Dear design team,

We build packaging machines and sell them from our catalogue to small food and parts packers. Many of them still stack cartons by hand at the end of the line. We want to offer them a palletizing station with a collaborative robot arm, and expect to sell 300 a year.

A conveyor with its rollers 700 mm above the floor ends at the front of the station. A pallet of up to 1200 x 1000 mm stands on each side. Cartons measure 400 x 300 mm or more and weigh up to 21 kg. They are stacked to 2.0 m above the floor, pallet included, at 8 a minute while nobody is near. The station must know whether a pallet is there.

The station itself may cover 1.9 x 1.5 m and weigh 450 kg. Customers move it with an ordinary pallet truck: two forks 160 mm wide, 540 mm over their outer edges and 85 mm high when lowered. For the first weeks it stands loose on the floor, and it must not tip.

On site there is a 230 V, 16 A socket, from which it may take 3.5 kW, and compressed air at 6 bar. Halls are dusty and the arm gets washed, so we ask for IP67 on the arm and IP32 on the control gear. Some customers will fit grippers of their own, so the tool face must follow ISO 9409-1-80-6-M8.

There will be no fence. ISO 10218 and ISO/TS 15066 apply, and a customer's scanner and line emergency stop must connect to the station. If someone is trapped, a colleague must be able to free them with the drive power off.

We have a sheet-metal, welding and machining shop, and buy in what it can't make. We have no press tools or dies and want none for this product. Two fitters assemble each station with hand tools.

Kind regards,
Head of product, packaging machines

**Design reasoning**

## How far and how high the carton goes

The pallets stand against a base 800 mm wide, so a 1200 x 1000 pallet reaches 1400 mm from the middle line. The centre of its farthest 400 x 300 carton lies about 1320 mm from the arm's vertical axis. The gripping face has to work from about 300 mm, on the first layer, to 2100 mm, which is 100 mm above the finished stack.

A carton always stays level. Five axes are enough: base, shoulder, elbow, wrist pitch and tool turn. A sixth would add a joint's mass at the end of the arm and do nothing here.

The links are 905 and 745 mm, 1650 mm together, and the gripping face hangs 418 mm below the wrist axis. On a fixed pedestal the best shoulder height is midway, at about 1620 mm. Top and bottom corners then need 1590 of the 1650 mm. The arm is almost straight there, with little left for the approach.

So the arm stands on a lift of 650 mm, which carries the shoulder from 1416 to 2066 mm. The worst corners need 1390 mm at the top and 1490 mm at the bottom. Longer links on a fixed pedestal would also reach, but they raise the shoulder's torque on every move.

## Torque at each joint

The gripper may weigh 4 kg, so the wrist carries 25 kg. Stretched out level, that puts 25 x 9.81 x 1.65 = 405 N m on the shoulder. The links add nearly as much again by estimate. The total is about the joint's rated 819 N m, perhaps a little over, so at full stretch the arm accelerates on its peak torque of 1147 N m. At the farthest carton the load's share falls to 320 N m.

Each joint has a frameless 48 V motor on a strain wave reducer with a crossed roller bearing. The shoulder's motor gives 7.2 x 161 x 0.72 = 835 N m, so the reducer sets the limit. The base uses the same size. The elbow sees 183 N m from the load and about 260 in all, against 415 rated. At the wrist, braking at 3 m/s² with the carton's centre 0.57 m below takes 21 x 3 x 0.57 = 36 N m. A carton gripped 100 mm off centre adds 21 N m. The small joint is rated at 108.

Conventional gear motors would be easier to buy, but most leave no hollow middle for the cables. Here motor, reducer, torque sensor, brake, encoders and drive board form one cartridge, which is built on the bench and screwed into its casting. Three sizes serve five joints. The torque sensor lets the arm feel a person. The shoulder's brake holds 12 x 161 = 1930 N m, so the ten M10 screws of its driven link must carry that by friction: 10 x 45 kN x 0.15 x 40 mm = 2700 N m.

## Cast links with openings for the key

Shoulder, upper arm, elbow, forearm and wrist are sand castings in A356, heat-treated, with walls of 4 to 5.5 mm. At 300 a year a pattern and one core each are reasonable. Die casting would need the dies that the maker rules out. Links welded from tube would need many more joints to seal. Each corner has a slanted opening under a cast cap, through which the fitter drives the hub screws or reaches the drive board. Gaskets, O-rings and shaft seals close the arm.

Foot, forearm sleeve and flange parts are round, so they are turned from 6061.

## The lift

A 25 x 10 ball screw drives a slide on two size 25 rails. The moving mass is about 145 kg with a carton, so the screw needs 1420 N x 10 mm / 2π = 2.3 N m. The 750 W servo gives 2.4 N m and turns the screw through a 2:1 belt. If the belt breaks, a 5 N m brake on the screw itself still holds the arm. A chain with a counterweight would need a smaller motor, but it adds mass and a second moving part in the pedestal.

The carriages sit only 106 mm apart in height, which keeps the pedestal at 910 mm. The shoulder's peak torque and the weight's lever to the rails together make about 1.35 kN m, which loads each with 1350 / 0.106 / 2 = 6.4 kN, against 26.5 kN rated. The price is stiffness: any give there is magnified about 16 times at full reach.

The frame is welded from S235. The rail seats are milled after welding, so that both lie in one plane.

Seat and hood come down to 6 mm above the pedestal's roof. A safety edge runs under their rim, and the last 130 mm are travelled at a safely limited 20 mm/s.

## A base for pallet trucks

A T-shaped base carries everything: a spine 800 mm wide and a front bar 1300 mm wide, with a 10 mm deck on 100 x 40 tubes. Two tunnels cross the spine. Beside the levelling feet each leaves 269 mm of width for a 160 mm fork. The feet leave 688 mm for the 540 mm over both forks, and the 150 mm between the tunnels fits the 220 mm between the forks. The lowest plate above the forks is 98 mm from the floor, so an 85 mm fork has 13 mm to spare. Four photoelectric sensors look out through the base at the pallets.

Four levelling feet stand in the tunnels and two under the ends of the front bar. On the four alone the station would tip toward a pallet over a line 312 mm from the arm's axis; the outer two move that line out to 399 mm. A spanner reaches them through openings in the bar's ends.

Deck and skirts are laser-cut and the tubes sawn; all are welded and powder-coated. Desk and pedestal are folded and welded sheet, which needs no dies of its own.

## Holding porous cardboard

A clamp or fork needs room beside the carton, and a tight stack has none. A few large suction cups lose their grip over a seam or an edge. A foam pad of 375 x 265 mm stays inside the smallest carton and has 120 cells of 18 mm. Together they cover 305 cm², so 0.2 bar lifts 610 N. Weight and a 3 m/s² lift need 21 x 12.8 = 269 N. A 0.8 mm orifice over each cell limits the leak from open ones. The vacuum comes from an ejector on the pad, since the site has air and a pump would be heavier. The pad's plates are milled out to thin skins to stay within 4 kg.

## Power, cables and people

The robot controller supplies 48 V at up to 50 A. Supply and bus climb a drag chain into the column, then pass through the hollow joints from board to board; beyond the elbow each wrist joint has a fused supply pair of its own. Air tubes run outside in a 32 mm conduit, where a worn tube is easily changed.

Arm, lift and 24 V gear can take 2.4 + 0.75 + 0.24 = 3.39 kW. That leaves little for losses within 3.5 kW, so arm and lift must not peak together.

The stop button and the customer's scanner and line stop reach a safety controller on two channels each. Unless the scanner reports a clear area, the tool is held to 250 mm/s. A key switch feeds the joint brakes from a small supply of its own, so that a chosen joint slips slowly. The lift is wound up with a hexagon key, once the hood is off.

## Order of assembly and service

Base, lift frame and desk are welded and coated first. The lift is bolted down. The robot controller is screwed to the deck, the desk is set over it and filled, and the pedestal is lowered over the lift. Cartridges go into their castings. The shoulder is bolted to its seat, and the other links follow: the forearm is screwed into its sleeve from outside, the rest are joined through the cap openings, with a steel ring under the screws of each cast hub. With the lift raised, the arm is plugged in through a hand hole in the column. Stem and pad come last. Brake, encoders and boards come off again from behind.

## Check against the brief

- **21 kg cartons:** met by the arm at the farthest carton, on estimated link masses: 320 N m from the load and about 400 from the links make about 720, against 819 rated; the pad's hold on porous board is to be tested. At full level stretch the shoulder is at or slightly over its rated torque.
- **1200 x 1000 pallets, 2.0 m stack:** met, with at most 1490 of 1650 mm used, or 1550 if the lift stays above its slow last 130 mm.
- **Conveyor at 700 mm:** met for reach. A 400 mm carton that ends at the front bar lies 980 mm from the arm's axis, nearer than the farthest on a pallet, and its top lies between the lowest and highest layers.
- **8 cartons a minute:** to be tested. Two 2 m swings at 2 m/s and 3 m/s², four 300 mm strokes and the gripping take about 6.7 s of the 7.5 available. Layers far above or below the conveyor take longer, and the lift must keep out of its slow last 130 mm during a cycle.
- **Pallet sensing:** met, with two sensors a side.
- **Size:** met, 1670 x 1300 mm over the main switch's knob, of 1900 x 1500 mm allowed.
- **Mass:** to be weighed. 400 kg is the figure set for the station, but the parts as drawn may come nearer to the 450 allowed. If the scales show more, the deck must be lightened, which is about 100 kg of it.
- **Pallet truck:** met, with 13 mm above the forks.
- **Standing loose:** to be tested. On four feet the weight would right the station with 1380 N m by estimate, against 1020 tipping it, and that margin of 1.35 is thin. The two feet under the front bar raise it to 1380 x 399 / 312 = 1760 N m, or 1.7 times the tipping moment, but only while the tool keeps to 2 m/s and 3 m/s². A power cut in mid-swing lets the brakes stop the arm harder. The sum for such a stop is still to be worked out; if it shows the station tipping, the tool must run slower until the station is anchored.
- **230 V, 3.5 kW:** missed if arm, lift and 24 V gear all draw full power, since 3.39 of 3.5 kW would need supplies and drives 97% efficient. Arm and lift must get a shared power limit in the robot controller. It has to be worked out, and then tested over full cycles.
- **6 bar air:** to be tested; the ejector needs 5, and the long 8 mm tube uses up part of the difference.
- **IP67 and IP32:** to be tested.
- **Tool face:** met. Grippers centre in the 50 mm recess or on the standard's 100 mm outer rim, which a plain face 118 mm across would lack. The rim stands 8 mm high. The heads of the plate's six screws notch it 1.5 mm deep, which leaves 88% of it to centre on.
- **Work without a fence:** the connections are there; contact forces are to be measured at each site.
- **Two fitters with hand tools:** not shown for the lift, which goes onto the deck as one unit of about 65 kg by estimate. How two people set it down, or with what hoist, has to be worked out.
- **Freeing a person:** missed if the mains fails altogether: the lift can still be wound but the arm's brakes stay shut. Before release the desk must get a battery that feeds the key switch's supply, the safety controller and the 24 V controls that choose the joint. Its capacity and its place have to be worked out, and the model doesn't have it yet. With only the drive power off, the means are there; the slipping brakes are to be tested.

One more weak spot is the hub screws in the castings. The M10 would press washers onto the casting with 45 kN / 219 mm² = 205 MPa. Only heat-treated castings may be accepted, but by the handbook even these can yield at 165 MPa when cast in sand. So one ring of C45 steel lies under all ten screws of each cast hub. The shoulder's is 8 mm thick. If the load spreads through it at 30°, each screw bears on about 330 mm², which makes 136 MPa. The thinner rings at elbow and wrist, 5 and 2.5 mm, do about as well.

design.py (build123d, millimetres) builds the pieces and their assembly, and ends with product, the parts list, where each made piece names the folder of its shop programs. Its other words: bodies: what moves as one, the first standing still; joins: how the copies of a body hold; joints: a tree, each at 0 in the pose drawn; stops: copies that meet at the end of a range; couples: gears, screws, belts and cables; cables: drawn only; order: each copy with the way it comes from, and how far; show: about six seconds of the product at work; bends: pressed aside as the other moves; yearly: how many are made in a year; spec: the ratings, loads, sizes and flows of such a product; drives: what moves each axis; tools: tool points with their payload; unit: two parts of one bought reducer or screw. Part 1 of 6:

FILE: design.py
"""Palletizing station: base, control desk, lift, five-axis collaborative arm and foam gripper."""

import math
from collections import defaultdict
from contextlib import contextmanager
from dataclasses import dataclass, replace
from functools import cache, partial

from build123d import *


UP, DOWN, LEFT, RIGHT, NEAR, FAR = (0, 0, 1), (0, 0, -1), (-1, 0, 0), (1, 0, 0), (0, -1, 0), (0, 1, 0)
LOW = (Align.CENTER, Align.CENTER, Align.MIN)
PITCH = {2.5: 0.45, 3: 0.5, 4: 0.7, 5: 0.8, 6: 1, 8: 1.25, 10: 1.5, 12: 1.75, 16: 2}
TAP_DRILL = {2.5: 2.05, 3: 2.5, 4: 3.3, 5: 4.2, 6: 5, 8: 6.8, 10: 8.5, 12: 10.2, 16: 14}
CLEAR = {2.5: 2.9, 3: 3.4, 4: 4.5, 5: 5.5, 6: 6.6, 8: 9, 10: 11, 12: 13.5}
HEAD = {2.5: (4.5, 2), 3: (5.5, 2.5), 4: (7, 3), 5: (8.5, 4), 6: (10, 5), 8: (13, 6), 10: (16, 8), 12: (18, 10)}  # ISO 4762: head, key
BUTTON_HEAD = {3: (5.7, 1.65, 2), 4: (7.6, 2.2, 2.5), 5: (9.5, 2.75, 3), 6: (10.5, 3.3, 4)}  # ISO 7380: head, height, key
WASHER = {5: (10, 1), 8: (16, 1.6), 10: (20, 2)}  # ISO 7089
SINK = {3: 6, 4: 8, 5: 10, 6: 11, 8: 15, 10: 18, 12: 20}  # counterbores
FIT = 0.04  # comes off a pilot's diameter
TIGHT = 0.01  # a bearing's ground journal is so much over (k5), and a seat that grips its ring so much under
SLIP = 0.02  # play of a bearing's ring in its seat (H7), and of a close pilot
DRIVEN = 0.03  # a dowel's hole is so much under
SLOT_RUN = 2  # a dowel's slot is so much longer than wide
MILLED = 0.1  # further play in a wide fit, or where one side is milled
EASE = 0.5  # lead-in chamfers, and the chamfered edges of base and links
EDGE_BREAK = 0.3  # on the cut edges of sheet and plate that a hand meets
BEND = 4  # outer radius of the bends in thin sheet
TOP_BEND = 10  # the same along the top of desk and pedestal
CORD, GROOVE_W, GROOVE_DEPTH = 2, 2.5, 1.55  # an O-ring is squeezed by a fifth
CLINCH_HOLE, RIVET_HOLE = 5.4, 9  # for a clinch nut M4 and a blind rivet nut M6

# Base
LENGTH, WIDTH, SPINE, BAR = 1667, 1300, 800, 155
DECK_X, DECK_TOP, DECK_T = 22, 118, 10
BAR_X = LENGTH - BAR
BEAM_W, BEAM_H, BEAM_WALL, SKIRT_T = 40, 100, 3, 4
BEAM_Z = DECK_TOP - DECK_T - BEAM_H
FORK_X, FORK_W, FORK_H = (432, 972), 390, 90
CROSS_X = [x + dx for x in FORK_X for dx in (-BEAM_W, FORK_W)]
FOOT_Y, FOOT_IN, FOOT_PLATE = 312, 71, (FORK_W, 100, 10)
FOOT_X = (FORK_X[0] + FOOT_IN, FORK_X[1] + FORK_W - FOOT_IN)
WING_FOOT, WING_PLATE = (BAR_X + (SKIRT_T + BAR - BEAM_W) / 2, 590), (BAR - BEAM_W - SKIRT_T, 100, 10)  # under each end of the front bar
HATCH_X, HATCH, HATCH_SLOT, LEDGE_W = 1515, (214, 420, 4), (30, 96), 25
WINDOW, WINDOW_Z, SKIRT_WINDOW_X, WING_WINDOW_Y = (80, 48), 44, 1455, 500
BEZEL, BEZEL_WINDOW = (106, 56, 2), (70, 34)
SKIRT_SEAM, SKIRT_SEAM_X, CAP_OPENING = (138, 2), (150, 305), (91, 92)  # open between the skirt's stitch welds; in the wing cap, for a spanner to the foot behind it
OUTLET, OUTLET_X, GRILLE, GRILLE_SLOT, GRILLE_PITCH, GRILLE_COUNT = (170, 220), 165, (198, 248, 1.5), (2, 66), (4.5, 71), (35, 3)  # the slots keep out a probe of 2.5
BRACKET_DEPTH, BRACKET_SPAN, BRACKET_SCREWS = 28, 60, (44, 40)
BUMPER, BUMPER_Y, BUMPER_Z, BUMPER_SCREWS = (80, 70, DECK_X), 320, 55, 44

# Desk and pedestal
BOX_W, BOX_H = 380, 910
DESK_X, DESK_T, DESK_R, DESK_SEAM, SLOPE_X, SLOPE = (25, 767), 1.5, 35, 75, 390, 30
DOOR_X, DOOR_Z, DOOR_RIM, DOOR_GAP, DOOR_DEPTH = (89, 738), (33, 877), 33, 2.5, 20
DOOR_PIVOT, FRAME_DEPTH, FRAME_W, DOOR_SEAL = 9, 27, 26, (12, 10)  # the door's edge squeezes the foam by 3
HINGE_PIN, HINGE_BOSS = (6, 10), (14, 10)
LOUVRE, LOUVRE_AT, LOUVRE_CUT, LOUVRE_SCREWS, SLATS = (150, 10), (626, 760), 125, 138, 16
LOCK, LOCK_AT, LOCK_SPINDLE, LOCK_BARREL = (30, 117, 7), (127, 450), 38, -68
LAMP_X, LAMP_Y, LAMP_D = 508, 125, 50
PANEL_HOLE, BUTTON_ROW, BUTTON_Y, PORT_AT = 22.5, 72, {"pause": -125, "start": -62, "stop": 0, "reset": 70}, (150, 100)
BUTTON_PLATE, BUTTON_PLATE_AT = (104, 316, 2), 77
SCREEN, SCREEN_AT, SCREEN_CUT = (200, 320, 3), 300, (182, 302)
ISOLATOR_Z, RELEASE_Z, INLET_AT, SOCKETS_AT = 520, 610, (130, 110), {"Safeguard socket": (200, 110), "Line socket": (250, 110)}
BACKPLATE, BACKPLATE_AT, BACKPLATE_POST, DIN_AT, DIN_L = (540, 340, 2), (440, 490), 16, (-10, -80), 500
CONTROLLER, CONTROLLER_X, CONTROLLER_STUD = (400, 230, 190), 500, (-170, 60)
PEDESTAL_X, PEDESTAL_T, TOP_FLANGE = (DESK_X[1], 1342), 2, 20
REGULATOR_AT, GLAND_AT = (20, 105), (-130, 75)  # on the pedestal's end: across, up

# Lift
AXIS_X, STROKE, LEAD = 888, 650, 10
SEAT, SEAT_TOP = (250, 250, 20), 1054
HOOD_X, HOOD_W, HOOD_TOP, HOOD_T, HOOD_SCREW_X = (1015, 1243), 140, 1105, 1.5, (1050, 1198)
COLUMN, COLUMN_WALL, COLUMN_R, COLUMN_CAP_T = 180, 5, 10, 15
SOLE_X, SOLE_W, SOLE_T = (960, 1332), 300, 15
SOLE_TOP = DECK_TOP + SOLE_T
BUFFER = (20, 15)
SLIDE_Z, SLIDE_H, SLIDE_W, SLIDE_T, PAD_T, PAD_H = SOLE_TOP + BUFFER[1], 190, 244, 20, 12, 180
SLIDE_X = AXIS_X + COLUMN / 2 + PAD_T
RAIL_Y, RAIL_L, RAIL_PITCH, RAIL_H, RAIL_W, CARRIAGE_L, CARRIAGE_W = 70, 850, 60, 40, 23, 84, 48
DATUM = 3  # height of the shoulders that rails and carriages lie against
RAIL_X, RAIL_PAD = SLIDE_X + SLIDE_T + RAIL_H, (30, 15)
RAIL_Z = SLIDE_Z - 4 + RAIL_L / 2
UPRIGHT, UPRIGHT_X = (100, 50, 5), RAIL_X + RAIL_PAD[1]
HEAD_Z, HEAD_T = SLIDE_Z + SLIDE_H + STROKE + BUFFER[1], 10
GUSSET, TIE, TIE_Z = (150, 300, 8), (2 * RAIL_Y + 30, 160, 6), 760
SCREW_X, SCREW_Z, SCREW_L, NUT_Z, NUT_BRACKET = 1100, 224, 756, 250, (76, 40)
SUPPORT, FIXED_UNIT, FLOATING_UNIT = (68, 85, 57), (22, 30, 10), (11, 9, 6.5)  # FK20 and FF20: flats, diameter and spigot; length of flange, spigot and counterbores
SCREW_BRAKE = (84, 17, 76)  # diameter, length, circle of its screws
DRIVE_X, DRIVE_W, DRIVE_Z, DRIVE_T = (1046, 1310), 86, 170, 12
TEETH, BELT_TEETH, BELT_PITCH, BELT_SPAN, PULLEY_Z = (48, 24), 100, 5, 158.85, 140
MOTOR_X, BELT_SETTING = SCREW_X + BELT_SPAN, (-10, 2)
SERVO_PILOT, NUT_BAR = (70, 3), (12, 8)
SWITCH_Z = (SLIDE_Z + 5, SLIDE_Z + 130, HEAD_Z - BUFFER[1] - 5)  # lower limit, start of the slow way down, upper limit
CHAIN_Y, CHAIN_Z = 138, 515
HAND_HOLE, HAND_HOLE_Z, COVER, COVER_PCD = 110, 940, (136, 2.5), 122  # in the column, at the arm's plugs; the recess for its flush cover
EDGE_STRIP = (12, 4)  # width and height of the safety edge under seat and hood
WINDING_SOCKET, WINDING_HOLE = (6, 8), 9  # a hexagon key winds the lift by the screw's top end, through the pedestal's roof

# Arm
SHOULDER_Z, UPPER_ARM, FOREARM, FLANGE_DROP = 1416, 905, 745, 148
UPPER_ARM_TILT, FOREARM_TILT = 29.7, 119.4
FOOT_D, FOOT_RIM, FOOT_NECK, FOOT_FLARE, FOOT_H, FOOT_PCD, SCALLOP_D = 240, 22, 208, 59, 103, 225, 26
VENT_Z, VENT_TURN, VENT_R = 41, -25, 105
RATING_PLATE, RATING_PLATE_X = (95, 36, 0.3), 226  # on the shoulder housing, from the shoulder's axis down
LID_D, LID_T, LID_Z, CONNECTORS = 192, 6, 0.2, {"supply": (32, (-14, 19)), "bus": (16, (-14, -19))}  # thread and place of each
RING_X, RING_W, RING_D, SLEEVE_END, SLEEVE_D, SLEEVE_BORE, SLEEVE_SCREW_X = 204, 13, 152, 254, 148, 136, 236
WRIST_SEAM, FLANGE_D, TOOL_PLATE_T = 88, 118, 20
SEAM, MARK = 1, (3, 7)  # between two links; width and length of the zero marks
PORT_COVER, PORT_Z, PORT_X = (26, 18, 2), -29, -55.5  # on the flange ring
GASKET_T, GASKET_GAP, CAP_WALL = 1, 0.85, 4
CAP_NOTCH = 9  # the seats of a cap's rearmost screws run out so far to the side
NOSE_CUT = (10, 3)  # width and depth of the cut round a cap's nose
STOCK, WEB_STOCK, OVERRUN = 2.5, 2, 14  # machining stock on the castings and behind their webs, and how far their bodies run past a mouth

# Gripper and conduit
BRACKET_D, BRACKET_T, BRACKET_X, BRACKET_W, BRACKET_DROP, BRACKET_SLOT = 130, 4, 80, 50, 116, (14, 64)
STEM_D, STEM_L, STEM_FLANGE_D, STEM_TOP_T, STEM_BOTTOM_T, STEM_BLEND = 30, 198, 104, 6, 10, 4
STEM_BORE = 16  # keeps the gripper under 4 kg
PAD, PAD_R, BODY_T, PLATE_T, FOAM_T = (375, 265), 8, 33, 10, 25
PAD_RIM, PAD_RIB, PAD_ROOF, PAD_SKIN, PAD_FILLET, CELL_D, CELL_PITCH, CELL_COUNT, ORIFICE_D = 5.5, 3, 2.5, 2, 3, 18, (30, 25), (12, 10), 0.8
EJECTOR, EJECTOR_AT = (76, 34, 24), (-95, -85)
CONDUIT_D, HOLDER, HOLDER_REACH, HOLDER_PLAY, BAND_W, LINER_W = 32, (64, 58, 26), 35, 2, 17, 27


@dataclass(frozen=True)
class Joint:
    """A joint cartridge. z runs from the mouth of its casting inward; the output looks toward -z."""

    name: str
    frame: int  # size of the strain wave reducer
    ratio: int
    ring: tuple  # crossed roller bearing: outer diameter, race diameter, width
    mount: tuple  # its screws into the casting: thread, length, circle, count
    tie: int  # length of the four screws that hold the reducer on the motor
    flex: tuple  # flexspline: diameter, flange thickness
    spline: tuple  # circular spline: diameter, width
    output: tuple  # screws of the sensor's rim: thread, length, circle, count
    sensor: tuple  # thickness, rim thickness, hub diameter, pilot diameter
    spoke: tuple  # the sensor's spokes: length, width
    hub: tuple  # screws of the driven link: thread, length, circle
    link: tuple  # driven link: diameter of the seal's track, pocket diameter, web thickness
    pin: tuple  # its two dowels: diameter, length
    seal: tuple  # outer diameter, width, length of the lead-in on its track, wall of the track
    seat: tuple  # thickness of the motor housing's flange, and of the ledge that it lies on
    stator: tuple  # diameter, bore, stack, end winding, housing wall
    lead: tuple  # the motor's leads: diameter, hole in the shield
    bearing: tuple  # bore, outer diameter, width
    spring: tuple  # the wave spring behind the front one: waves, free height
    shaft_seal: int  # width; its diameters are the bearing's
    shaft: tuple  # bore, rotor seat, brake seat, thread in its nose
    tube: tuple  # cable tube: diameter, wall, outer diameter of its bearing and of its seal
    small: int  # thread of shield, brake and boards
    shield: float
    brake: tuple  # diameter, length, screw length, steel flange
    encoder: tuple  # diameters of the motor ring and the output ring
    board: tuple  # diameter, bore, circle of its posts, first post, thickness of the heat sink's top
    posts: tuple  # where they stand, in degrees

    ring_z = property(lambda j: j.seal[1] + 1)
    hat_z = property(lambda j: j.ring_z + j.ring[2])
    case_z = property(lambda j: j.hat_z + j.flex[1])
    seat_z = property(lambda j: j.case_z + j.seat[0])
    ledge_z = property(lambda j: j.seat_z + j.seat[1])
    spline_z = property(lambda j: j.ring_z - j.spline[1])
    wave_z = property(lambda j: j.spline_z + 3)
    rim_z = property(lambda j: j.spline_z - j.sensor[1])
    hub_z = property(lambda j: j.spline_z - j.sensor[0])
    web_z = property(lambda j: j.hub_z - j.link[2])
    nose_z = property(lambda j: j.ring_z + WAVE_PLATE)
    lip_z = property(lambda j: j.case_z - 3 - j.shaft_seal)
    wall_z = property(lambda j: j.case_z + j.bearing[2])
    stack_z = property(lambda j: j.wall_z + 1 + j.stator[3])
    rear_z = property(lambda j: j.stack_z + j.stator[2] + j.stator[3] + 3)
    brake_z = property(lambda j: j.rear_z + j.shield)
    journal_z = property(lambda j: j.rear_z - SHIELD_HUB[0])
    clip_z = property(lambda j: j.journal_z + j.bearing[2])
    encoder_z = property(lambda j: j.brake_z + j.brake[1] + 1)
    output_ring_z = property(lambda j: j.encoder_z + ENCODER_T + ENCODER_GAP)
    tail_z = property(lambda j: j.encoder_z + ENCODER_T - ENCODER_LIP)
    reader_z = property(lambda j: j.brake_z + j.board[3])
    board_z = property(lambda j: j.reader_z + BOARD_T + POST_L + j.board[4])
    case_d = property(lambda j: j.stator[0] + 2 * j.stator[4])
    widest = property(lambda j: max(j.case_d, j.board[0]))
    spigot_r = property(lambda j: j.link[0] / 2 - j.seal[3] - (FIT + MILLED) / 2)
    spoke_r = property(lambda j: (j.sensor[2] + 1 + j.spoke[0]) / 2)
    back_d = property(lambda j: 2 * j.spoke_r + j.spoke[0] + 4)
    lead_at = property(lambda j: polar((j.brake[0] + j.lead[1]) / 2, LEAD_TURN))


BOARD_T, POST_L, LEAD_TURN, FLAT, WAVE_PLATE = 1.6, 6, 90, 1, 6
ENCODER_T, ENCODER_LIP, ENCODER_GAP = 5, 1, 0.5
SPOKES, SPOKE_FLOOR, HUB_PLACES, GAUGE_HOLE = 8, 1, 12, 8  # two of the hub's places take dowels; the gauge lead's plug passes the hole
TUBE_BEARING, TUBE_SEAL_W, SPRING = (4, 12), 7, (0.5, 1.2)  # the bearing's width and depth in the shaft; the wave spring's sheet and fitted height
SEAL_RAMP = 30
SHIELD_HUB, NIP = (4, 1.8, 2), 0.03  # how far the rear bearing stands in front of the shield's seat, the hub's wall and its lip; the spacer is faced to stand so much proud
SNAP_RING, SNAP_GROOVE = (1.5, 2.3, 8), (0.5, 1.6)  # thickness, width and gap; depth and width of its groove
LARGE = Joint("Large", 45, 160, (190, 158, 26), (6, 45, 176, 16), 30, (114, 5), (156, 24), (8, 50, 138, 16), (20, 11, 100, 50), (10, 5), (10, 35, 80), (176, 162, 12), (8, 24), (192, 7, 4, 3), (7, 14),
              (130, 88, 30, 6, 8), (4.5, 11), (50, 65, 7), (5, 2.3), 8, (34, 60, 46, 3), (30, 2, 37, 52), 4, 9, (100, 22, 30, 2.5), (70, 50), (126, 30, 113, 35, 6), (30, 150, 210, 330))
MEDIUM = Joint("Medium", 40, 160, (170, 138, 23), (6, 40, 156, 12), 25, (102, 5), (136, 22), (6, 45, 120, 16), (18, 11, 86, 42), (10, 5), (8, 30, 70), (156, 142, 10), (6, 20), (172, 7, 4, 3), (7, 14),
               (105, 72, 30, 6, 8), (3.5, 9), (40, 52, 7), (4, 2.6), 7, (28, 48, 38, 3), (25, 1.5, 32, 47), 4, 9, (84, 22, 30, 2.5), (60, 42), LARGE.board, LARGE.posts)
SMALL = Joint("Small", 25, 120, (110, 88, 16), (4, 30, 100, 8), 20, (64, 4), (86, 14), (4, 30, 76, 16), (13, 8, 50, 22), (6, 3), (5, 20, 40), (97, 89, 7), (4, 16), (111, 5, 2.5, 2), (5, 10),
              (70, 50, 18, 5, 7), (2.2, 6), (30, 42, 7), (3, 3), 7, (18, 38, 26, 2.5), (15, 1, 21, 35), 3, 7, (56, 15, 20, 2), (40, 28), (84, 15, 77, 28, 0), (0, 120, 240))


@dataclass(frozen=True)
class Corner:
    """Where a link turns into a joint's barrel. The link runs along +x, the joint's axis is z, the barrel's mouth looks toward -z, and a slanted cap closes the back."""

    barrel: float  # radius
    tube: float  # radius
    mouth: float  # from the link's centre line
    full: tuple  # how far the back swells into the corner
    seam: tuple  # the cap's plane: x where it crosses the centre line, and its slope
    rim: float  # thickness of the rim under the cap
    opening: tuple  # half the rim's inner outline, in the cap's plane
    screws: tuple  # x, y of the cap's screws on one side
    screw: tuple  # thread, length, grip
    nose: tuple = ()  # where a flat cap is cut back, in its plane: the tip, and the point at which the cut runs out

    end = property(lambda c: c.barrel + c.mouth - c.tube)


SHOULDER = Corner(111, 103, 125, (0.5, 0.86), (-32, 33), 12, ((-83, 0), (-58, 58), (-1, 84), (73, 79), (134, 49), (160, 0)), ((113, 0), (85, 57), (29, 87), (-33, 92)), (4, 16, 4.5))
ELBOW = Corner(96, 88, 125, (0.65, 0.95), (-10, 34), 12, ((-92, 0), (-62, 53), (13, 73), (77, 57), (111, 28), (121, 0)), ((99, 30), (56, 67), (1, 82)), (4, 16, 4.5))
ELBOW_BACK = Corner(96, 80, 125, (0.5, 0.86), (-10, 34), 12, ((-92, 0), (-62, 51), (12, 68), (70, 51), (99, 25), (107, 0)), ((87, 28), (50, 61), (0, 78)), (4, 16, 4.5))
WRIST = Corner(62, 59, 84, (0.55, 0.9), (-5, 23.5), 9, ((-53, 0), (-33, 35), (9, 44.5), (66, 38), (104, 20), (114, 0)), ((104, 24), (57, 45), (3, 51)), (3, 12, 3.2), (150, (100, 45)))
WRIST_BACK = Corner(62, 59, 80, (0.7, 0.97), (-28, 42), 8, ((-35, 0), (-19, 23), (6, 44), (35, 41.5), (62, 31), (79, 0)), ((7, 43.5), (-22, 49)), (3, 12, 3.2))
SHOULDER_DROP = SHOULDER_Z - SEAT_TOP - FOOT_H
FOREARM_END, SPIGOT_L = FOREARM - SLEEVE_END, 28
# The tubes between the corners: (x, radius) of the points that steer their outline
SHOULDER_TUBE = ((SHOULDER.end, 103), (170, 103), (200, 104), (SHOULDER_DROP + OVERRUN, 104))
UPPER_ARM_TUBE = ((SHOULDER.end, 103), (140, 103), (155, 89), (300, 85), (520, 80), (720, 84), (745, 88), (UPPER_ARM - ELBOW.end, 88))
ELBOW_TUBE = ((ELBOW_BACK.end, 80), (150, 80), (165, 76), (RING_X + OVERRUN, 75))
FOREARM_TUBE = ((WRIST.end, 59), (97, 59), (110, 61), (300, 67), (490, 74), (FOREARM_END + SPIGOT_L + OVERRUN, 74))
WRIST_TUBE = ((WRIST_BACK.end, 59), (WRIST_SEAM + OVERRUN, 59))
WALL = {"shoulder": 5, "upper arm": 5.5, "elbow": 5, "forearm": 4.5, "wrist": 4}
# Band clamps: where they sit on their link, how far out they carry the conduit, and the outline under them
CLAMPS = {"Foot": (73, 168, ((0, FOOT_NECK / 2), (FOOT_H, FOOT_NECK / 2))), "Lower arm": (191, 156, UPPER_ARM_TUBE), "Upper arm": (725, 155, UPPER_ARM_TUBE),
          "Elbow": (233, 144, ((RING_X, SLEEVE_D / 2), (SLEEVE_END, SLEEVE_D / 2))), "Wrist": (124, 123, FOREARM_TUBE)}


# Places and holes

def polar(r, turn, z=0.0):
    return Vector(r * math.cos(math.radians(turn)), r * math.sin(math.radians(turn)), z)


def circle(d, count, z=0.0, start=0.0):
    return [polar(d / 2, start + 360 * k / count, z) for k in range(count)]


def grid(xs, ys, z=0.0):
    return [Vector(x, y, z) for x in xs for y in ys]


def both(v, about=0):
    return about - v, about + v


def point(place, at=(0, 0, 0)):
    return (place * Pos(Vector(at))).position


def heading(place, way=UP):
    return point(place, way) - place.position


@dataclass(frozen=True)
class Holes:
    kind: str  # drill, ream, tap or slot
    d: float
    spots: tuple  # (mouth, way) of each
    depth: float
    blind: bool = False
    sink: tuple = ()  # counterbore: diameter, depth
    cone: float = 0  # countersink
    above: float = 0  # the counterbore starts so far above the mouth, on a slope
    flat: bool = False  # flat bottom
    along: tuple = RIGHT  # the way a slot runs

    def on(self, place):
        return replace(self, spots=tuple((point(place, p), heading(place, w)) for p, w in self.spots), along=tuple(heading(place, self.along)))

    @property
    def drilled(self):
        return self.depth + (3 * PITCH[self.d] if self.kind == "tap" and self.blind else 0)

    def profile(self):
        r, top = self.d / 2, self.above
        if self.sink:
            side = [(self.sink[0] / 2, top), (self.sink[0] / 2, -self.sink[1]), (r, -self.sink[1])]
        else:
            side = [(self.cone / 2, top), (r, r - self.cone / 2)] if self.cone else [(r, top)]
        side.append((r, -self.depth))
        if self.blind and self.kind == "tap":
            r = TAP_DRILL[self.d] / 2
            side += [(r, -self.depth), (r, -self.drilled)]
        return [(0, top), *side, (0, -self.drilled - 0.6 * r * (self.blind and not self.flat))]


def holes(kind, d, points, depth, way=DOWN, **more):
    return Holes(kind, d, tuple((Vector(p), Vector(way)) for p in points), depth, **more)


def tapped(m, points, depth, way=DOWN, **more):
    return holes("tap", m, points, depth, way, **more)


def passing(m, points, depth, way=DOWN, sunk=0.0, **more):
    """Clearance holes for screws of thread m; sunk: the depth of their counterbore."""
    return holes("drill", CLEAR[m], points, depth, way, **({"sink": (SINK[m], sunk)} if sunk else {}), **more)


def clinched(points, t, way=DOWN):
    """Holes in sheet of thickness t, each for a clinch nut on the far side."""
    return holes("ream", CLINCH_HOLE, points, t, way)


def radial(group, count, start=0.0, axis=UP):
    """The group's holes, repeated round an axis."""
    return replace(group, spots=tuple(s for k in range(count) for s in group.on(Location((0, 0, 0), axis, start + 360 * k / count)).spots))


# Features

def turned(profile):
    """A body of revolution about z from (r, z) corners; a third number is the radius of the arc that leads there."""
    with BuildPart() as body:
        with BuildSketch(Plane.XZ):
            with BuildLine():
                for a, b in zip(profile, [*profile[1:], profile[0]]):
                    RadiusArc(a[:2], b[:2], b[2]) if len(b) > 2 else Line(a[:2], b)
            make_face()
        revolve(axis=Axis.Z)
    return body.part


def eased(profile, size=EASE):
    """The profile with a chamfer on each square outside corner."""
    sense = sum(a[0] * b[1] - a[1] * b[0] for a, b in zip(profile, [*profile[1:], profile[0]]))
    corners = []
    for a, p, b in zip([profile[-1], *profile], profile, [*profile[1:], profile[0]]):
        u, v = Vector(p[:2]) - Vector(a[:2]), Vector(b[:2]) - Vector(p[:2])
        square = len(p) == len(b) == 2 and abs(u.dot(v)) < 1e-6 and u.cross(v).Z * sense > 0
        if square and p[0] > 0 and min(u.length, v.length) > 2.5 * size:
            corners += [tuple(Vector(p) - u.normalized() * size)[:2], tuple(Vector(p) + v.normalized() * size)[:2]]
        else:
            corners.append(p)
    return corners


def ring(inner, outer, z0, z1):
    return [(inner / 2, z0), (outer / 2, z0), (outer / 2, z1), (inner / 2, z1)]


def face_groove(d, z, way=1):
    """For an O-ring of bore d, in a face at z."""
    return ring(d + CORD - GROOVE_W, d + CORD + GROOVE_W, *sorted((z, z + way * GROOVE_DEPTH)))


def round_groove(seat, z, side):
    """For an O-ring in a bore (side 1) or on a spigot (-1) of that diameter, from z up; its depth counts from the mating face."""
    return ring(*sorted((seat - side * 2, seat + side * 2 * GROOVE_DEPTH)), z, z + GROOVE_W)


def bore(*groups):
    """Cuts groups of holes in the part that is being built."""
    for group in groups:
        if group.kind == "slot":
            with BuildSketch(*[Plane(p, x_dir=group.along, z_dir=w) for p, w in group.spots]) as slots:
                SlotCenterToCenter(SLOT_RUN, group.d)
            extrude(slots.sketch, amount=group.depth, dir=group.spots[0][1], mode=Mode.SUBTRACT)
        else:
            tool = turned(group.profile())
            add([Plane(p, z_dir=-w).location * tool for p, w in group.spots], mode=Mode.SUBTRACT)


def plate_faces(plate):
    """Underside and top of a flat piece, or the ends of a tube."""
    faces = plate.faces().sort_by(Axis.Z)
    return faces[0], faces[-1]


def outer_edges(plate):
    return [edge for face in plate_faces(plate) for edge in face.outer_wire().edges()]


def block(x, y, z, mode=Mode.ADD):
    """A box between two values along each axis."""
    with Locations((sum(x) / 2, sum(y) / 2, sum(z) / 2)):
        return Box(abs(x[1] - x[0]), abs(y[1] - y[0]), abs(z[1] - z[0]), mode=mode)


def disc(d, z, at=(0, 0), mode=Mode.ADD):
    with Locations((*at, sum(z) / 2)):
        return Cylinder(d / 2, abs(z[1] - z[0]), mode=mode)


def hexagon(flats, z, mode=Mode.ADD):
    with BuildSketch(Plane.XY.offset(min(z))) as outline:
        RegularPolygon(flats / 2, 6, major_radius=False)
    extrude(outline.sketch, amount=abs(z[1] - z[0]), mode=mode)


def inset(outline, by):
    """An anticlockwise polygon with each side moved inward, by one distance or by its own."""
    count, corners = len(outline), []
    by = by if isinstance(by, (list, tuple)) else [by] * count
    ways = [(Vector(outline[(k + 1) % count]) - Vector(outline[k])).normalized() for k in range(count)]
    for k in range(count):
        u, v = ways[k - 1], ways[k]
        corners.append(tuple(Vector(outline[k]) + (v * by[k - 1] - u * by[k]) / u.cross(v).Z)[:2])
    return corners


def flange(a, b, height, t, radius=BEND, wings=(0, 0)):
    """Bends a flange up along a to b; the sheet lies to the left. Its leg may run on past the bend at each end, to close a corner."""
    a, b, r = Vector(a), Vector(b), radius - t
    along = (b - a).normalized()
    plane = Plane(b, x_dir=along.cross(Vector(UP)), z_dir=-along)
    with BuildSketch(plane) as bend:
        with Locations((0, radius)):
            Circle(radius)
            Circle(r, mode=Mode.SUBTRACT)
            Rectangle(radius, radius, align=(Align.MIN, Align.MAX), mode=Mode.INTERSECT)
    extrude(bend.sketch, amount=(b - a).length, dir=-along)
    with BuildSketch(plane.offset(-wings[1])) as leg:
        Polygon(*ring(2 * r, 2 * radius, radius, height), align=None)
    extrude(leg.sketch, amount=(b - a).length + sum(wings), dir=-along)


def tray(outline, t, heights, trim=0.0, closed=True, radii=None):
    """A sheet on z = 0 with a flange of the given height (0: none) along each side of its outline."""
    radii = radii or [BEND * bool(h) for h in heights]
    count, floor = len(outline), inset(outline, radii)
    with BuildSketch() as sheet:
        Polygon(*floor, align=None)
    extrude(sheet.sketch, amount=t)
    ways = [(Vector(floor[(k + 1) % count]) - Vector(floor[k])).normalized() for k in range(count)]
    for k, height in enumerate(heights):
        wings = [((BEND - t - 0.3) * math.tan(math.radians(ways[k].get_angle(ways[n]) / 2)) + trim) * bool(heights[n] and closed) for n in (k - 1, (k + 1) % count)]
        if height:
            flange(Vector(floor[k]) + ways[k] * trim, Vector(floor[(k + 1) % count]) - ways[k] * trim, height, t, radii[k], wings)


def rectangle(x, y):
    return [(x[0], y[0]), (x[1], y[0]), (x[1], y[1]), (x[0], y[1])]


def box_tube(w, h, wall, length, r=None):
    """A length of hollow section along z."""
    r = r or 2 * wall
    with BuildSketch() as section:
        RectangleRounded(w, h, r)
        RectangleRounded(w - 2 * wall, h - 2 * wall, r - wall, mode=Mode.SUBTRACT)
    extrude(section.sketch, amount=length)


# Base: a welded frame under a deck

DESK_BOLTS = grid((130, 370, 700), both(BOX_W / 2 - 40))
PEDESTAL_PINS, PEDESTAL_BOLTS = [grid(xs, both(BOX_W / 2 - 22)) for xs in ((810, 1055), (1240, 1300))]  # its screws stand within a hand's reach of its open end
SOLE_BOLTS = grid((SOLE_X[0] + 25, 1150, SOLE_X[1] - 25), both(SOLE_W / 2 - 25))
CONTROLLER_BOLTS = grid(both(CONTROLLER[0] / 2 + 12), both(CONTROLLER[1] / 2 - 30))
END_HOLES = grid([50], (*both(380), *both(248)))
GRILLE_BOLTS = grid(both(GRILLE[0] / 2 - 8), both(GRILLE[1] / 2 - 8))
FEET = grid(FOOT_X, both(FOOT_Y)) + grid([WING_FOOT[0]], both(WING_FOOT[1]))
EARTH_AT, EARTH_SPOT = (272, 0), (12, 0.5)  # the deck's earth stud is welded on a spot milled clear of scale: its diameter and depth
DECK_HOLES = [tapped(6, [p + (0, 0, DECK_T) for p in DESK_BOLTS + PEDESTAL_BOLTS] + [p + (CONTROLLER_X, 0, DECK_T) for p in CONTROLLER_BOLTS], DECK_T),
              tapped(10, [p + (0, 0, DECK_T) for p in SOLE_BOLTS], DECK_T), tapped(16, [p + (0, 0, DECK_T) for p in FEET], DECK_T),
              tapped(8, [p + (0, 0, DECK_T) for p in END_HOLES], DECK_T), holes("ream", 8 - DRIVEN, [p + (0, 0, DECK_T) for p in PEDESTAL_PINS], DECK_T),
              tapped(4, [p + (OUTLET_X, 0, DECK_T) for p in GRILLE_BOLTS], DECK_T), holes("drill", EARTH_SPOT[0], [(*EARTH_AT, DECK_T)], EARTH_SPOT[1], blind=True, flat=True)]
HATCH_SCREWS = grid(both(HATCH[0] / 2 - 12), both(HATCH[1] / 2 - 12), HATCH[2])
HATCH_HOLES = [passing(5, HATCH_SCREWS, HATCH[2], cone=11.2)]
LEDGE_T = DECK_T - HATCH[2]
LEDGE_HOLES = [tapped(5, grid(both(HATCH[0] / 2 - 12), [0], LEDGE_T), LEDGE_T)]
FOOT_PLATE_HOLES = [tapped(16, [(FOOT_IN - FORK_W / 2, 0, FOOT_PLATE[2])], FOOT_PLATE[2])]  # one thread with the deck's
WING_PLATE_HOLES = [tapped(16, [(0, 0, WING_PLATE[2])], WING_PLATE[2])]
END_TUBE_HOLES = [holes("drill", RIVET_HOLE, [(-BEAM_W / 2, BUMPER_Z - BEAM_Z - BEAM_H / 2, SPINE / 2 - SKIRT_T + y + dy) for y in both(BUMPER_Y) for dy in both(BUMPER_SCREWS / 2)], BEAM_WALL, RIGHT),
                  passing(8, [(p.X - DECK_X - BEAM_W / 2, BEAM_H / 2, SPINE / 2 - SKIRT_T + p.Y) for p in END_HOLES], BEAM_WALL, NEAR)]
WINDOW_SCREWS = grid(both(WINDOW[0] / 2 + 6), both(BRACKET_SCREWS[1] / 2))
BRACKET_SHEET = 2
SENSOR_BRACKET_HOLES = [clinched(WINDOW_SCREWS, BRACKET_SHEET, UP)]
SENSOR_SCREWS = passing(3, grid(both(12), [0], BRACKET_DEPTH), BRACKET_SHEET)
WING_L = (WIDTH - SPINE) / 2 - SKIRT_T


def deck_blank():
    with BuildPart() as deck:
        with BuildSketch():
            Polygon(*rectangle((DECK_X, BAR_X), both(SPINE / 2)), align=None)
            Polygon(*rectangle((BAR_X, LENGTH), both(WIDTH / 2)), align=None)
            with Locations((HATCH_X, 0)):
                Rectangle(HATCH[0] + 2, HATCH[1] + 2, mode=Mode.SUBTRACT)
            with Locations((OUTLET_X, 0)):  # both fans blow in through their filters, and the air leaves here
                RectangleRounded(*OUTLET, 20, mode=Mode.SUBTRACT)
        extrude(amount=DECK_T)
        bore(*DECK_HOLES)
    return deck.part


def make_deck():
    with BuildPart() as deck:
        add(deck_blank())
        openings = [edge for face in plate_faces(deck) for wire in face.inner_wires().sort_by(SortBy.LENGTH)[-2:] for edge in wire.edges()]
        chamfer(outer_edges(deck) + openings, EASE)
    return deck.part


def make_outlet_grille():
    """Under the deck's air outlet."""
    with BuildPart() as grille:
        with BuildSketch():
            RectangleRounded(*GRILLE[:2], 4)
            with GridLocations(*GRILLE_PITCH, *GRILLE_COUNT):
                Rectangle(*GRILLE_SLOT, mode=Mode.SUBTRACT)
        extrude(amount=GRILLE[2])
        bore(passing(4, GRILLE_BOLTS, GRILLE[2], UP))
    return grille.part


def sensor_window(at, size=WINDOW):
    with Locations(at):
        RectangleRounded(*size, 3, mode=Mode.SUBTRACT)
        with Locations(*WINDOW_SCREWS):
            Circle(CLEAR[4] / 2, mode=Mode.SUBTRACT)


def make_sensor_bezel():
    with BuildPart() as bezel:
        with BuildSketch():
            RectangleRounded(*BEZEL[:2], 3)
            sensor_window((0, 0), BEZEL_WINDOW)
        extrude(amount=BEZEL[2])
    return bezel.part


def skirt_blank():
    with BuildPart() as skirt:
        with BuildSketch():
            Polygon(*rectangle((DECK_X, BAR_X + SKIRT_T), (0, BEAM_H)), align=None)
            for x in FORK_X:
                Polygon(*rectangle((x, x + FORK_W), (0, FORK_H)), align=None, mode=Mode.SUBTRACT)
            with Locations(*grid(SKIRT_SEAM_X, [BEAM_H])):
                Rectangle(*SKIRT_SEAM, align=(Align.CENTER, Align.MAX), mode=Mode.SUBTRACT)
            sensor_window((SKIRT_WINDOW_X, WINDOW_Z))
        extrude(amount=SKIRT_T)
    return skirt.part


def make_skirt():
    with BuildPart() as skirt:
        add(skirt_blank())
        chamfer(outer_edges(skirt), EASE)
    return skirt.part


def make_wing_wall():
    with BuildPart() as wall:
        with BuildSketch():
            Rectangle(WING_L, BEAM_H, align=Align.MIN)
            sensor_window((WING_WINDOW_Y - SPINE / 2, WINDOW_Z))
        extrude(amount=SKIRT_T)
    return wall.part


def make_wing_cap():
    with BuildPart() as cap:
        block((0, BAR - BEAM_W), (0, BEAM_H), (0, SKIRT_T))
        block(both(CAP_OPENING[0] / 2, (BAR - BEAM_W) / 2), (-1, CAP_OPENING[1]), (0, SKIRT_T), Mode.SUBTRACT)
    return cap.part


def make_cross_tube():
    with BuildPart() as tube:
        box_tube(BEAM_W, BEAM_H, BEAM_WALL, SPINE - 2 * SKIRT_T)
    return tube.part


def make_end_tube():
    with BuildPart() as tube:
        add(make_cross_tube())
        bore(*END_TUBE_HOLES)
    return tube.part


def make_front_tube():
    with BuildPart() as tube:
        box_tube(BEAM_W, BEAM_H, BEAM_WALL, WIDTH)
        chamfer([edge for end in plate_faces(tube) for edge in end.edges()], EASE)
    return tube.part


def make_foot_plate():
    with BuildPart() as plate:
        Box(*FOOT_PLATE, align=LOW)
        bore(*FOOT_PLATE_HOLES)
    return plate.part


def make_wing_plate():
    with BuildPart() as plate:
        Box(*WING_PLATE, align=LOW)
        bore(*WING_PLATE_HOLES)
    return plate.part


def make_hatch_ledge():
    with BuildPart() as ledge:
        block(both(HATCH[0] / 2 + 1), (13 - LEDGE_W, 13), (0, LEDGE_T))
        bore(*LEDGE_HOLES)
    return ledge.part


def make_hatch():
    with BuildPart() as hatch:
        with BuildSketch():
            RectangleRounded(HATCH[0], HATCH[1], 3)
            with Locations((70, 0)):  # hand slot
                RectangleRounded(*HATCH_SLOT, 8, mode=Mode.SUBTRACT)
            with Locations((-HATCH[0] / 2, -110)):  # cable notch
                RectangleRounded(36, 110, 8, mode=Mode.SUBTRACT)
        extrude(amount=HATCH[2])
        bore(*HATCH_HOLES)
    return hatch.part


def make_sensor_bracket():
    """A hat section behind each window."""
    t, half, brim = BRACKET_SHEET, BRACKET_SPAN / 2, WINDOW[0] / 2 + 12
    with BuildPart() as bracket:
        with BuildSketch(Plane.XZ) as section:
            side = [(brim, 0), (brim, t), (half, t), (half, BRACKET_DEPTH)], [(half - t, BRACKET_DEPTH - t), (half - t, 0)]
            Polygon(*side[0], *[(-x, z) for x, z in side[0][::-1]], *[(-x, z) for x, z in side[1][::-1]], *side[1], align=None)
            for radius, corners in ((BEND, ((half, BRACKET_DEPTH), (half - t, 0))), (BEND - t, ((half, t), (half - t, BRACKET_DEPTH - t)))):
                fillet([v for v in section.vertices() if (round(abs(v.X), 3), round(v.Y, 3)) in corners], radius)
        extrude(amount=BRACKET_SCREWS[1] / 2 + 7, both=True)
        bore(*SENSOR_BRACKET_HOLES, SENSOR_SCREWS)
    return bracket.part


# Desk: its side panels lie in x and height above the deck

def slope_z(x):
    return BOX_H - (SLOPE_X - x) * math.tan(math.radians(SLOPE))


SLOPE_PLANE = Plane((DESK_X[0], 0, slope_z(DESK_X[0])), x_dir=(math.cos(math.radians(SLOPE)), 0, math.sin(math.radians(SLOPE))), z_dir=(-math.sin(math.radians(SLOPE)), 0, math.cos(math.radians(SLOPE))))
SIDE_OUTLINE = [(DESK_SEAM, 0), (DESK_X[1], 0), (DESK_X[1], BOX_H), (SLOPE_X, BOX_H), (DESK_SEAM, slope_z(DESK_SEAM))]
DOORWAY = inset(SIDE_OUTLINE, [DOOR_Z[0], DESK_X[1] - DOOR_X[1], BOX_H - DOOR_Z[1], DOOR_RIM - 8, DOOR_X[0] - DESK_SEAM])
DOOR_OUTLINE, FRAME_OUTLINE = inset(DOORWAY, DOOR_GAP), inset(DOORWAY, -5)
PIVOT_X = DOOR_X[1] - DOOR_GAP - DOOR_PIVOT
DOOR_HOLES = [holes("drill", HINGE_PIN[0] + 0.3, [(PIVOT_X, DOOR_OUTLINE[k][1], -DOOR_PIVOT)], DESK_T, way) for k, way in ((0, FAR), (2, NEAR))]
FRAME_HOLES = [holes("drill", HINGE_PIN[0] + 0.1, [(PIVOT_X, FRAME_OUTLINE[k][1], FRAME_DEPTH + DESK_T - DOOR_PIVOT)], DESK_T, way) for k, way in ((0, FAR), (2, NEAR))]
HINGE_THREAD = tapped(5, [(0, 0, 0)], HINGE_BOSS[1])
FAN_SCREWS = grid(both(LOUVRE_SCREWS / 2), both(LOUVRE_SCREWS / 2))
BACKPLATE_BOLTS = grid(both(BACKPLATE[0] / 2 - 12), both(BACKPLATE[1] / 2 - 12))
FAR_SIDE_HOLES = [holes("ream", 7.1, [p + (*BACKPLATE_AT, 0) for p in BACKPLATE_BOLTS], DESK_T, UP)]
DIN_BOLTS = grid(both(DIN_L / 2 - 10, DIN_AT[0]), [DIN_AT[1]])
GEAR = {"Lift drive": ((210, 65), (70, 170, 130)), "Mains filter": ((90, 90), (60, 90, 45)), "Logic supply": ((-40, 85), (130, 100, 50)), "Brake resistor": ((-190, 85), (50, 110, 30))}  # place and size
GEAR_BOLTS = {name: grid([at[0]], both(size[1] / 2 + 7, at[1])) for name, (at, size) in GEAR.items()}
EARTH_SCREW = Vector(-225, -10)
BACKPLATE_HOLES = [clinched([p + (0, 0, BACKPLATE[2]) for p in [EARTH_SCREW] + DIN_BOLTS + [p for bolts in GEAR_BOLTS.values() for p in bolts]], BACKPLATE[2])]
WALL_PORTS, WALL_PORT_D, ENTRY_PITCH, ENTRY_SQUEEZE = grid(both(140), [250]), 60, 12, 0.4  # cables pass from desk to pedestal here
# The leads of each port, near and far: diameter, and column and row in its seal
WALL_LEADS = [{"screw brake": (4, 2, 3), "switch 0": (4, 0, 2), "switch 1": (4, 1, 2), "switch 2": (4, 1, 3), "sensor 0": (4, 1, 0), "sensor 1": (4, 2, 0), "sensor 2": (4, 1, 1), "sensor 3": (4, 2, 1)},
              {"servo power": (8, 2, 0), "servo encoder": (6, 2, 1), "servo brake": (4, 1, 0), "pedestal earth": (4, 1, 3), "column earth": (4, 0, 1), "arm earth": (5, 0, 2), "bus": (5, 1, 1),
               "supply 0": (7, 2, 2), "supply 1": (7, 3, 1), "valves": (5, 2, 3), "safety edge": (4, 1, 2)}]


def fan_cutout(at):
    with Locations((*at, 0)):
        Box(LOUVRE_CUT, LOUVRE_CUT, 10, mode=Mode.SUBTRACT)
        with Locations(*FAN_SCREWS):
            Cylinder(CLEAR[4] / 2, 10, mode=Mode.SUBTRACT)


def desk_side():
    tray(SIDE_OUTLINE, DESK_T, [50, 0, TOP_FLANGE, TOP_FLANGE, 0], trim=2.5, closed=False, radii=[BEND, 0, TOP_BEND, BEND, 0])
    bore(passing(6, [(p.X, 0, BOX_W / 2 - p.Y) for p in DESK_BOLTS if p.Y > 0], DESK_T, FAR))


def desk_near_blank():
    with BuildPart() as side:
        desk_side()
        with BuildSketch():
            Polygon(*DOORWAY, align=None)
        extrude(amount=DESK_T, mode=Mode.SUBTRACT)
        mirror(about=Plane.XY, mode=Mode.REPLACE)
    return side.part


def make_desk_near_side():
    with BuildPart() as side:
        add(desk_near_blank())
        chamfer([edge for face in side.faces().filter_by(Plane.XY) for doorway in face.inner_wires() for edge in doorway.edges()], EDGE_BREAK)
    return side.part


def make_desk_far_side():
    """With the second fan, the mains inlet and the sockets for safeguard and line."""
    with BuildPart() as side:
        desk_side()
        fan_cutout(LOUVRE_AT)
        disc(32.5, (0, DESK_T), INLET_AT, Mode.SUBTRACT)
        bore(*FAR_SIDE_HOLES, holes("drill", PANEL_HOLE, SOCKETS_AT.values(), DESK_T, UP))
    return side.part

def make_desk_front():
    x, half = DESK_X[0], BOX_W / 2
    with BuildPart() as front:
        with BuildSketch():
            for less, mode in ((0, Mode.ADD), (DESK_T, Mode.SUBTRACT)):
                with Locations((x + less, 0)):
                    RectangleRounded(200, BOX_W - 2 * less, DESK_R - less, align=(Align.MIN, Align.CENTER), mode=mode)
            Polygon(*rectangle((x, DESK_SEAM), both(half)), align=None, mode=Mode.INTERSECT)
        extrude(amount=slope_z(DESK_SEAM))
        # The top edge follows the slope, and stays square to the sheet round the corners.
        rim = lambda turn, r, side: Vector(x + DESK_R - r * math.cos(turn), side * (half - DESK_R + r * math.sin(turn)), slope_z(x + DESK_R * (1 - math.cos(turn))))
        block((x - 1, x + 5), both(half - DESK_R), (slope_z(x), BOX_H), Mode.SUBTRACT)
        for side in both(1):
            edges = [Edge.make_spline([rim(k * math.pi / 16, r, side) for k in range(9)]) for r in (DESK_R - 4, DESK_R + 2)]
            add(Solid.extrude(Face.make_surface_from_curves(*edges), (0, 0, 60)), mode=Mode.SUBTRACT)
        with BuildSketch(Plane.XZ):
            Polygon((x + DESK_R, slope_z(x + DESK_R)), (DESK_SEAM, slope_z(DESK_SEAM)), (x + DESK_R, slope_z(DESK_SEAM)), align=None)
        extrude(amount=half, both=True, mode=Mode.SUBTRACT)
        bore(holes("drill", PANEL_HOLE, [(x, 0, z) for z in (ISOLATOR_Z, RELEASE_Z)], DESK_T, RIGHT))
    return front.part


def make_desk_roof():
    cos, half, inner = math.cos(math.radians(SLOPE)), BOX_W / 2 - TOP_FLANGE, BOX_W / 2 - DESK_T
    back, r = BEND * math.tan(math.radians(SLOPE / 2)), DESK_R - DESK_T
    with BuildPart() as roof:
        with BuildSketch(SLOPE_PLANE):
            start, nose = DESK_T / cos, (DESK_SEAM - DESK_X[0]) / cos
            Polygon(*rectangle((nose, (SLOPE_X - DESK_X[0]) / cos - back), both(half)), align=None)
            Polygon(*rectangle((start, nose), both(inner - r)), align=None)
            Polygon(*rectangle((start + r / cos, nose), both(inner)), align=None)
            for side in both(1):
                with BuildLine():
                    corner = (start + r / cos, side * (inner - r))
                    Polyline((start, corner[1]), corner, (corner[0], side * inner))
                    Bezier((corner[0], side * inner), (start, side * inner), (start, corner[1]), weights=[1, math.sqrt(0.5), 1])
                make_face()
            with Locations(*grid([BUTTON_ROW], BUTTON_Y.values()), PORT_AT):
                Circle(PANEL_HOLE / 2, mode=Mode.SUBTRACT)
            with Locations((SCREEN_AT, 0)):
                Rectangle(*SCREEN_CUT, mode=Mode.SUBTRACT)
        extrude(amount=DESK_T, dir=-SLOPE_PLANE.z_dir)
        with BuildSketch(Plane.XZ):
            with Locations((SLOPE_X + back, BOX_H - BEND)):
                Circle(BEND)
                Circle(BEND - DESK_T, mode=Mode.SUBTRACT)
                Polygon((0, 0), (0, 3 * BEND), tuple(polar(3 * BEND, 90 + SLOPE))[:2], align=None, mode=Mode.INTERSECT)
        extrude(amount=half, both=True)
        block((SLOPE_X + back, DESK_X[1] - DESK_T), both(half), (BOX_H - DESK_T, BOX_H))
        bore(holes("drill", PANEL_HOLE, grid([LAMP_X], both(LAMP_Y), BOX_H), DESK_T))
    return roof.part


def make_button_plate():
    with BuildPart() as plate:
        with BuildSketch():
            with Locations((BUTTON_PLATE_AT, 0)):
                RectangleRounded(*BUTTON_PLATE[:2], 6)
            with Locations(*grid([BUTTON_ROW], BUTTON_Y.values())):
                Circle(PANEL_HOLE / 2, mode=Mode.SUBTRACT)
        extrude(amount=BUTTON_PLATE[2])
    return plate.part


def make_desk_wall():
    """Between desk and pedestal."""
    with BuildPart() as wall:
        block(both(BOX_W / 2 - DESK_T), (0, BOX_H), (0, DESK_T))
        fillet(wall.edges().filter_by(Axis.Z).group_by(Axis.Y)[-1], TOP_BEND - DESK_T)
        bore(holes("drill", WALL_PORT_D, WALL_PORTS, DESK_T, UP))
    return wall.part


def make_door_frame():
    """A shallow tray behind the doorway."""
    with BuildPart() as frame:
        tray(FRAME_OUTLINE, DESK_T, [FRAME_DEPTH] * 5, trim=1)
        with BuildSketch():
            Polygon(*inset(FRAME_OUTLINE, FRAME_W), align=None)
        extrude(amount=DESK_T, mode=Mode.SUBTRACT)
        bore(*FRAME_HOLES)
    return frame.part


def make_hinge_boss():
    """Welded behind the frame's flange, it carries the door's pin."""
    with BuildPart() as boss:
        disc(HINGE_BOSS[0], (-HINGE_BOSS[1], 0))
        bore(HINGE_THREAD)
    return boss.part


def make_door_seal():
    with BuildPart() as seal:
        with BuildSketch():
            Polygon(*inset(FRAME_OUTLINE, BEND + 0.5), align=None)
            Polygon(*inset(FRAME_OUTLINE, BEND + 0.5 + DOOR_SEAL[0]), align=None, mode=Mode.SUBTRACT)
        extrude(amount=DOOR_SEAL[1])
    return seal.part


def make_door():
    with BuildPart() as door:
        tray(DOOR_OUTLINE, DESK_T, [DOOR_DEPTH] * 5, trim=1)
        fan_cutout(LOUVRE_AT)
        disc(19, (0, DESK_T), (LOCK_AT[0], LOCK_AT[1] + LOCK_SPINDLE), Mode.SUBTRACT)
        bore(passing(4, grid([LOCK_AT[0]], (LOCK_AT[1] - 45, LOCK_AT[1] + 10)), DESK_T, UP))
        mirror(about=Plane.XY, mode=Mode.REPLACE)
        bore(*DOOR_HOLES)
    return door.part


def make_backplate():
    """Carries the switchgear."""
    with BuildPart() as plate:
        with BuildSketch():
            RectangleRounded(BACKPLATE[0], BACKPLATE[1], 4)
        extrude(amount=BACKPLATE[2])
        bore(passing(5, BACKPLATE_BOLTS, BACKPLATE[2], UP), *BACKPLATE_HOLES)
    return plate.part


# Pedestal and hood

END_X, COLUMN_GAP = PEDESTAL_X[1] - PEDESTAL_T, 4  # too narrow for a finger
END_SCREWS = grid(both(BOX_W / 2 - 15), (30, BOX_H / 2, BOX_H - 30))
REGULATOR_SCREWS = grid(both(20, REGULATOR_AT[0]), [REGULATOR_AT[1] + 35])
HOOD_Z = SEAT_TOP - SEAT[2]
HOOD_EXIT, HOOD_SCREW_Z, VALVE_X = (1100, 36), 11, 1170
VALVE_SCREWS = grid(both(45, VALVE_X), [0])
HOOD_SCREWS = [passing(4, [(x, side * HOOD_W / 2, HOOD_SCREW_Z) for x in HOOD_SCREW_X], HOOD_T, (0, -side, 0)) for side in both(1)]


def pedestal_side_holes(way):
    return [clinched([(END_X, p.Y, way * (BOX_W / 2 - p.X)) for p in END_SCREWS if p.X > 0], PEDESTAL_T, LEFT)]


def make_pedestal_far_side():
    with BuildPart() as side:
        tray(rectangle((PEDESTAL_X[0], END_X), (0, BOX_H)), PEDESTAL_T, [34, 24, TOP_FLANGE, 0], closed=False, radii=[BEND, BEND, TOP_BEND, 0])
        for m, spots in ((6, PEDESTAL_BOLTS), (8, PEDESTAL_PINS)):
            bore(passing(m, [(p.X, 0, BOX_W / 2 - p.Y) for p in spots if p.Y > 0], PEDESTAL_T, FAR))
        bore(*pedestal_side_holes(1))
    return side.part


def make_pedestal_near_side():
    with BuildPart() as side:
        add(make_pedestal_far_side())
        mirror(about=Plane.XY, mode=Mode.REPLACE)
    return side.part


def pedestal_top_blank():
    with BuildPart() as top:
        with BuildSketch():
            Polygon(*rectangle((PEDESTAL_X[0], END_X), both(BOX_W / 2 - TOP_FLANGE)), align=None)
            with Locations((AXIS_X, 0)):
                RectangleRounded(COLUMN + 2 * COLUMN_GAP, COLUMN + 2 * COLUMN_GAP, COLUMN_R + COLUMN_GAP, mode=Mode.SUBTRACT)
            with Locations((SCREW_X, 0)):  # under the hood
                Circle(WINDING_HOLE / 2, mode=Mode.SUBTRACT)
        extrude(amount=PEDESTAL_T)
    return top.part


def make_pedestal_top():
    with BuildPart() as top:
        add(pedestal_top_blank())
        face = plate_faces(top)[1]
        chamfer(face.outer_wire().edges() + face.inner_wires().sort_by(SortBy.LENGTH)[-1].edges(), EDGE_BREAK)
    return top.part


def make_pedestal_end():
    with BuildPart() as end:
        with BuildSketch() as outline:
            with Locations((0, BOX_H / 2)):
                Rectangle(BOX_W - 4, BOX_H - 1)
            for side, radius in ((0, 3), (-1, TOP_BEND - 1)):
                fillet(outline.vertices().group_by(Axis.Y)[side], radius)
            with Locations(*END_SCREWS, *REGULATOR_SCREWS):
                Circle(CLEAR[4] / 2, mode=Mode.SUBTRACT)
            with Locations(GLAND_AT):
                Circle(20.5 / 2, mode=Mode.SUBTRACT)
            with Locations(REGULATOR_AT):
                Circle(8, mode=Mode.SUBTRACT)
        extrude(amount=PEDESTAL_T)
    return end.part


def hood_blank():
    height = HOOD_TOP - HOOD_Z
    with BuildPart() as hood:
        tray(rectangle(HOOD_X, both(HOOD_W / 2)), HOOD_T, [height] * 3 + [height - SEAT[2] - 0.5])
        mirror(about=Plane.XY.offset(height / 2), mode=Mode.REPLACE)
        bore(*HOOD_SCREWS, holes("drill", 26, [(HOOD_EXIT[0], HOOD_W / 2, HOOD_EXIT[1])], HOOD_T, NEAR))
    return hood.part


def make_hood():
    with BuildPart() as hood:
        add(hood_blank())
        chamfer([edge for edge in hood.edges().group_by(Axis.Z)[0] if edge.length > 2 * BEND], EDGE_BREAK)
    return hood.part


# Lift. Slide, pad and rails lie in y and height, and look toward +x or -x.

BUFFER_SPOTS = grid([SLIDE_X + SLIDE_T / 2], both(RAIL_Y))
POST = (20, 11)  # the drive floats on its posts' screws until the nut has centred it
POST_SPOTS = grid([SCREW_X - 42], both(32)) + [Vector(SCREW_X + 52, 0)]
SOLE_HOLES = [tapped(6, [p + (0, 0, SOLE_T) for p in BUFFER_SPOTS], SOLE_T), tapped(8, [p + (0, 0, SOLE_T) for p in POST_SPOTS], SOLE_T)]
SUPPORT_BOLTS, SCREW_BRAKE_BOLTS = circle(70, 4, start=45), circle(SCREW_BRAKE[2], 3)  # both bearing units of the screw, and its brake
HEAD_HOLES = [tapped(6, [p + (0, 0, HEAD_T) for p in BUFFER_SPOTS] + [p + (SCREW_X, 0, HEAD_T) for p in SUPPORT_BOLTS], HEAD_T), tapped(4, [p + (SCREW_X, 0, HEAD_T) for p in SCREW_BRAKE_BOLTS], HEAD_T)]
STAND_H = SCREW_Z - FIXED_UNIT[0] - DRIVE_Z - DRIVE_T
STAND_PROFILE, STAND_HOLES = eased(ring(SUPPORT[2] + FIT, SUPPORT[1] - 1, 0, STAND_H)), passing(6, [p + (0, 0, STAND_H) for p in SUPPORT_BOLTS], STAND_H)
POST_PROFILE = eased(ring(POST[1], POST[0], 0, DRIVE_Z - SOLE_TOP))
RAIL_BOLTS = [RAIL_PITCH * (k - 6.5) for k in range(14)]
RAIL_PAD_HOLES = [tapped(6, grid(RAIL_BOLTS, [0], RAIL_PAD[1]), RAIL_PAD[1])]
UPRIGHT_L = HEAD_Z - SOLE_TOP
SWITCH_SCREWS = (-32, -12)  # along x, from the upright's middle
CHAIN_SCREWS = (5, 25)
CARRIAGE_Z = (CARRIAGE_L / 2, SLIDE_H - CARRIAGE_L / 2)
PAD_BOLTS = grid(both(SLIDE_W / 2 - 15), (25, SLIDE_H / 2, SLIDE_H - 25))
NUT_BOLTS = grid(both(22), both(10, NUT_Z + NUT_BRACKET[1] / 2 - SLIDE_Z))
CARRIAGE_SCREWS = passing(6, [p + q for p in grid(both(RAIL_Y), CARRIAGE_Z) for q in grid(both(17.5), both(17.5))], SLIDE_T, UP, sunk=7)
NUT_BRACKET_SCREWS = passing(8, NUT_BOLTS, SLIDE_T, UP, sunk=9)
SLIDE_HOLES = [CARRIAGE_SCREWS, NUT_BRACKET_SCREWS, tapped(10, PAD_BOLTS, SLIDE_T + DATUM, UP)]
SLIDE_CHANNEL = 2 * RAIL_Y + CARRIAGE_W + FIT
NUT_SCREWS = [polar(25.5, turn) for turn in (0, 45, 135, 180, 225, 315)]
NUT_REACH, NUT_NOSE, NUT_D = SCREW_X - SLIDE_X - SLIDE_T, 36, 40
ACCESS_W, ACCESS_SPOTS = 18, [p - (SCREW_X, 0, 0) for p in POST_SPOTS[:2]]  # through the bracket, to the screws of the posts under it
NUT_BRACKET_HOLES = [tapped(6, NUT_SCREWS, 15, UP, blind=True), tapped(8, [(-NUT_REACH, p.X, p.Y + SLIDE_Z - NUT_Z) for p in NUT_BOLTS], 16, RIGHT, blind=True)]
MOTOR_BOLTS, PILOT_RECESS = circle(90, 4, start=45), [size + 0.5 for size in SERVO_PILOT]
JACK_X, JACK_Z = DRIVE_X[1] - MOTOR_X - BELT_SETTING[0], NUT_BAR[1] + DRIVE_T / 2  # the bar's leg stands beyond the plate's end
NUT_BAR_HOLES = [tapped(6, [(x, NUT_BAR[1], 0) for x in both(MOTOR_BOLTS[0].X)], NUT_BAR[1], NEAR).on(Pos(0, 0, NUT_BAR[0] / 2)), tapped(6, [(JACK_X + NUT_BAR[1], JACK_Z, NUT_BAR[0] / 2)], NUT_BAR[1], LEFT)]
DRIVE_HOLES = [tapped(6, [p + (SCREW_X, 0, DRIVE_T) for p in SUPPORT_BOLTS], DRIVE_T), holes("drill", POST[1], [p + (0, 0, DRIVE_T) for p in POST_SPOTS], DRIVE_T)]
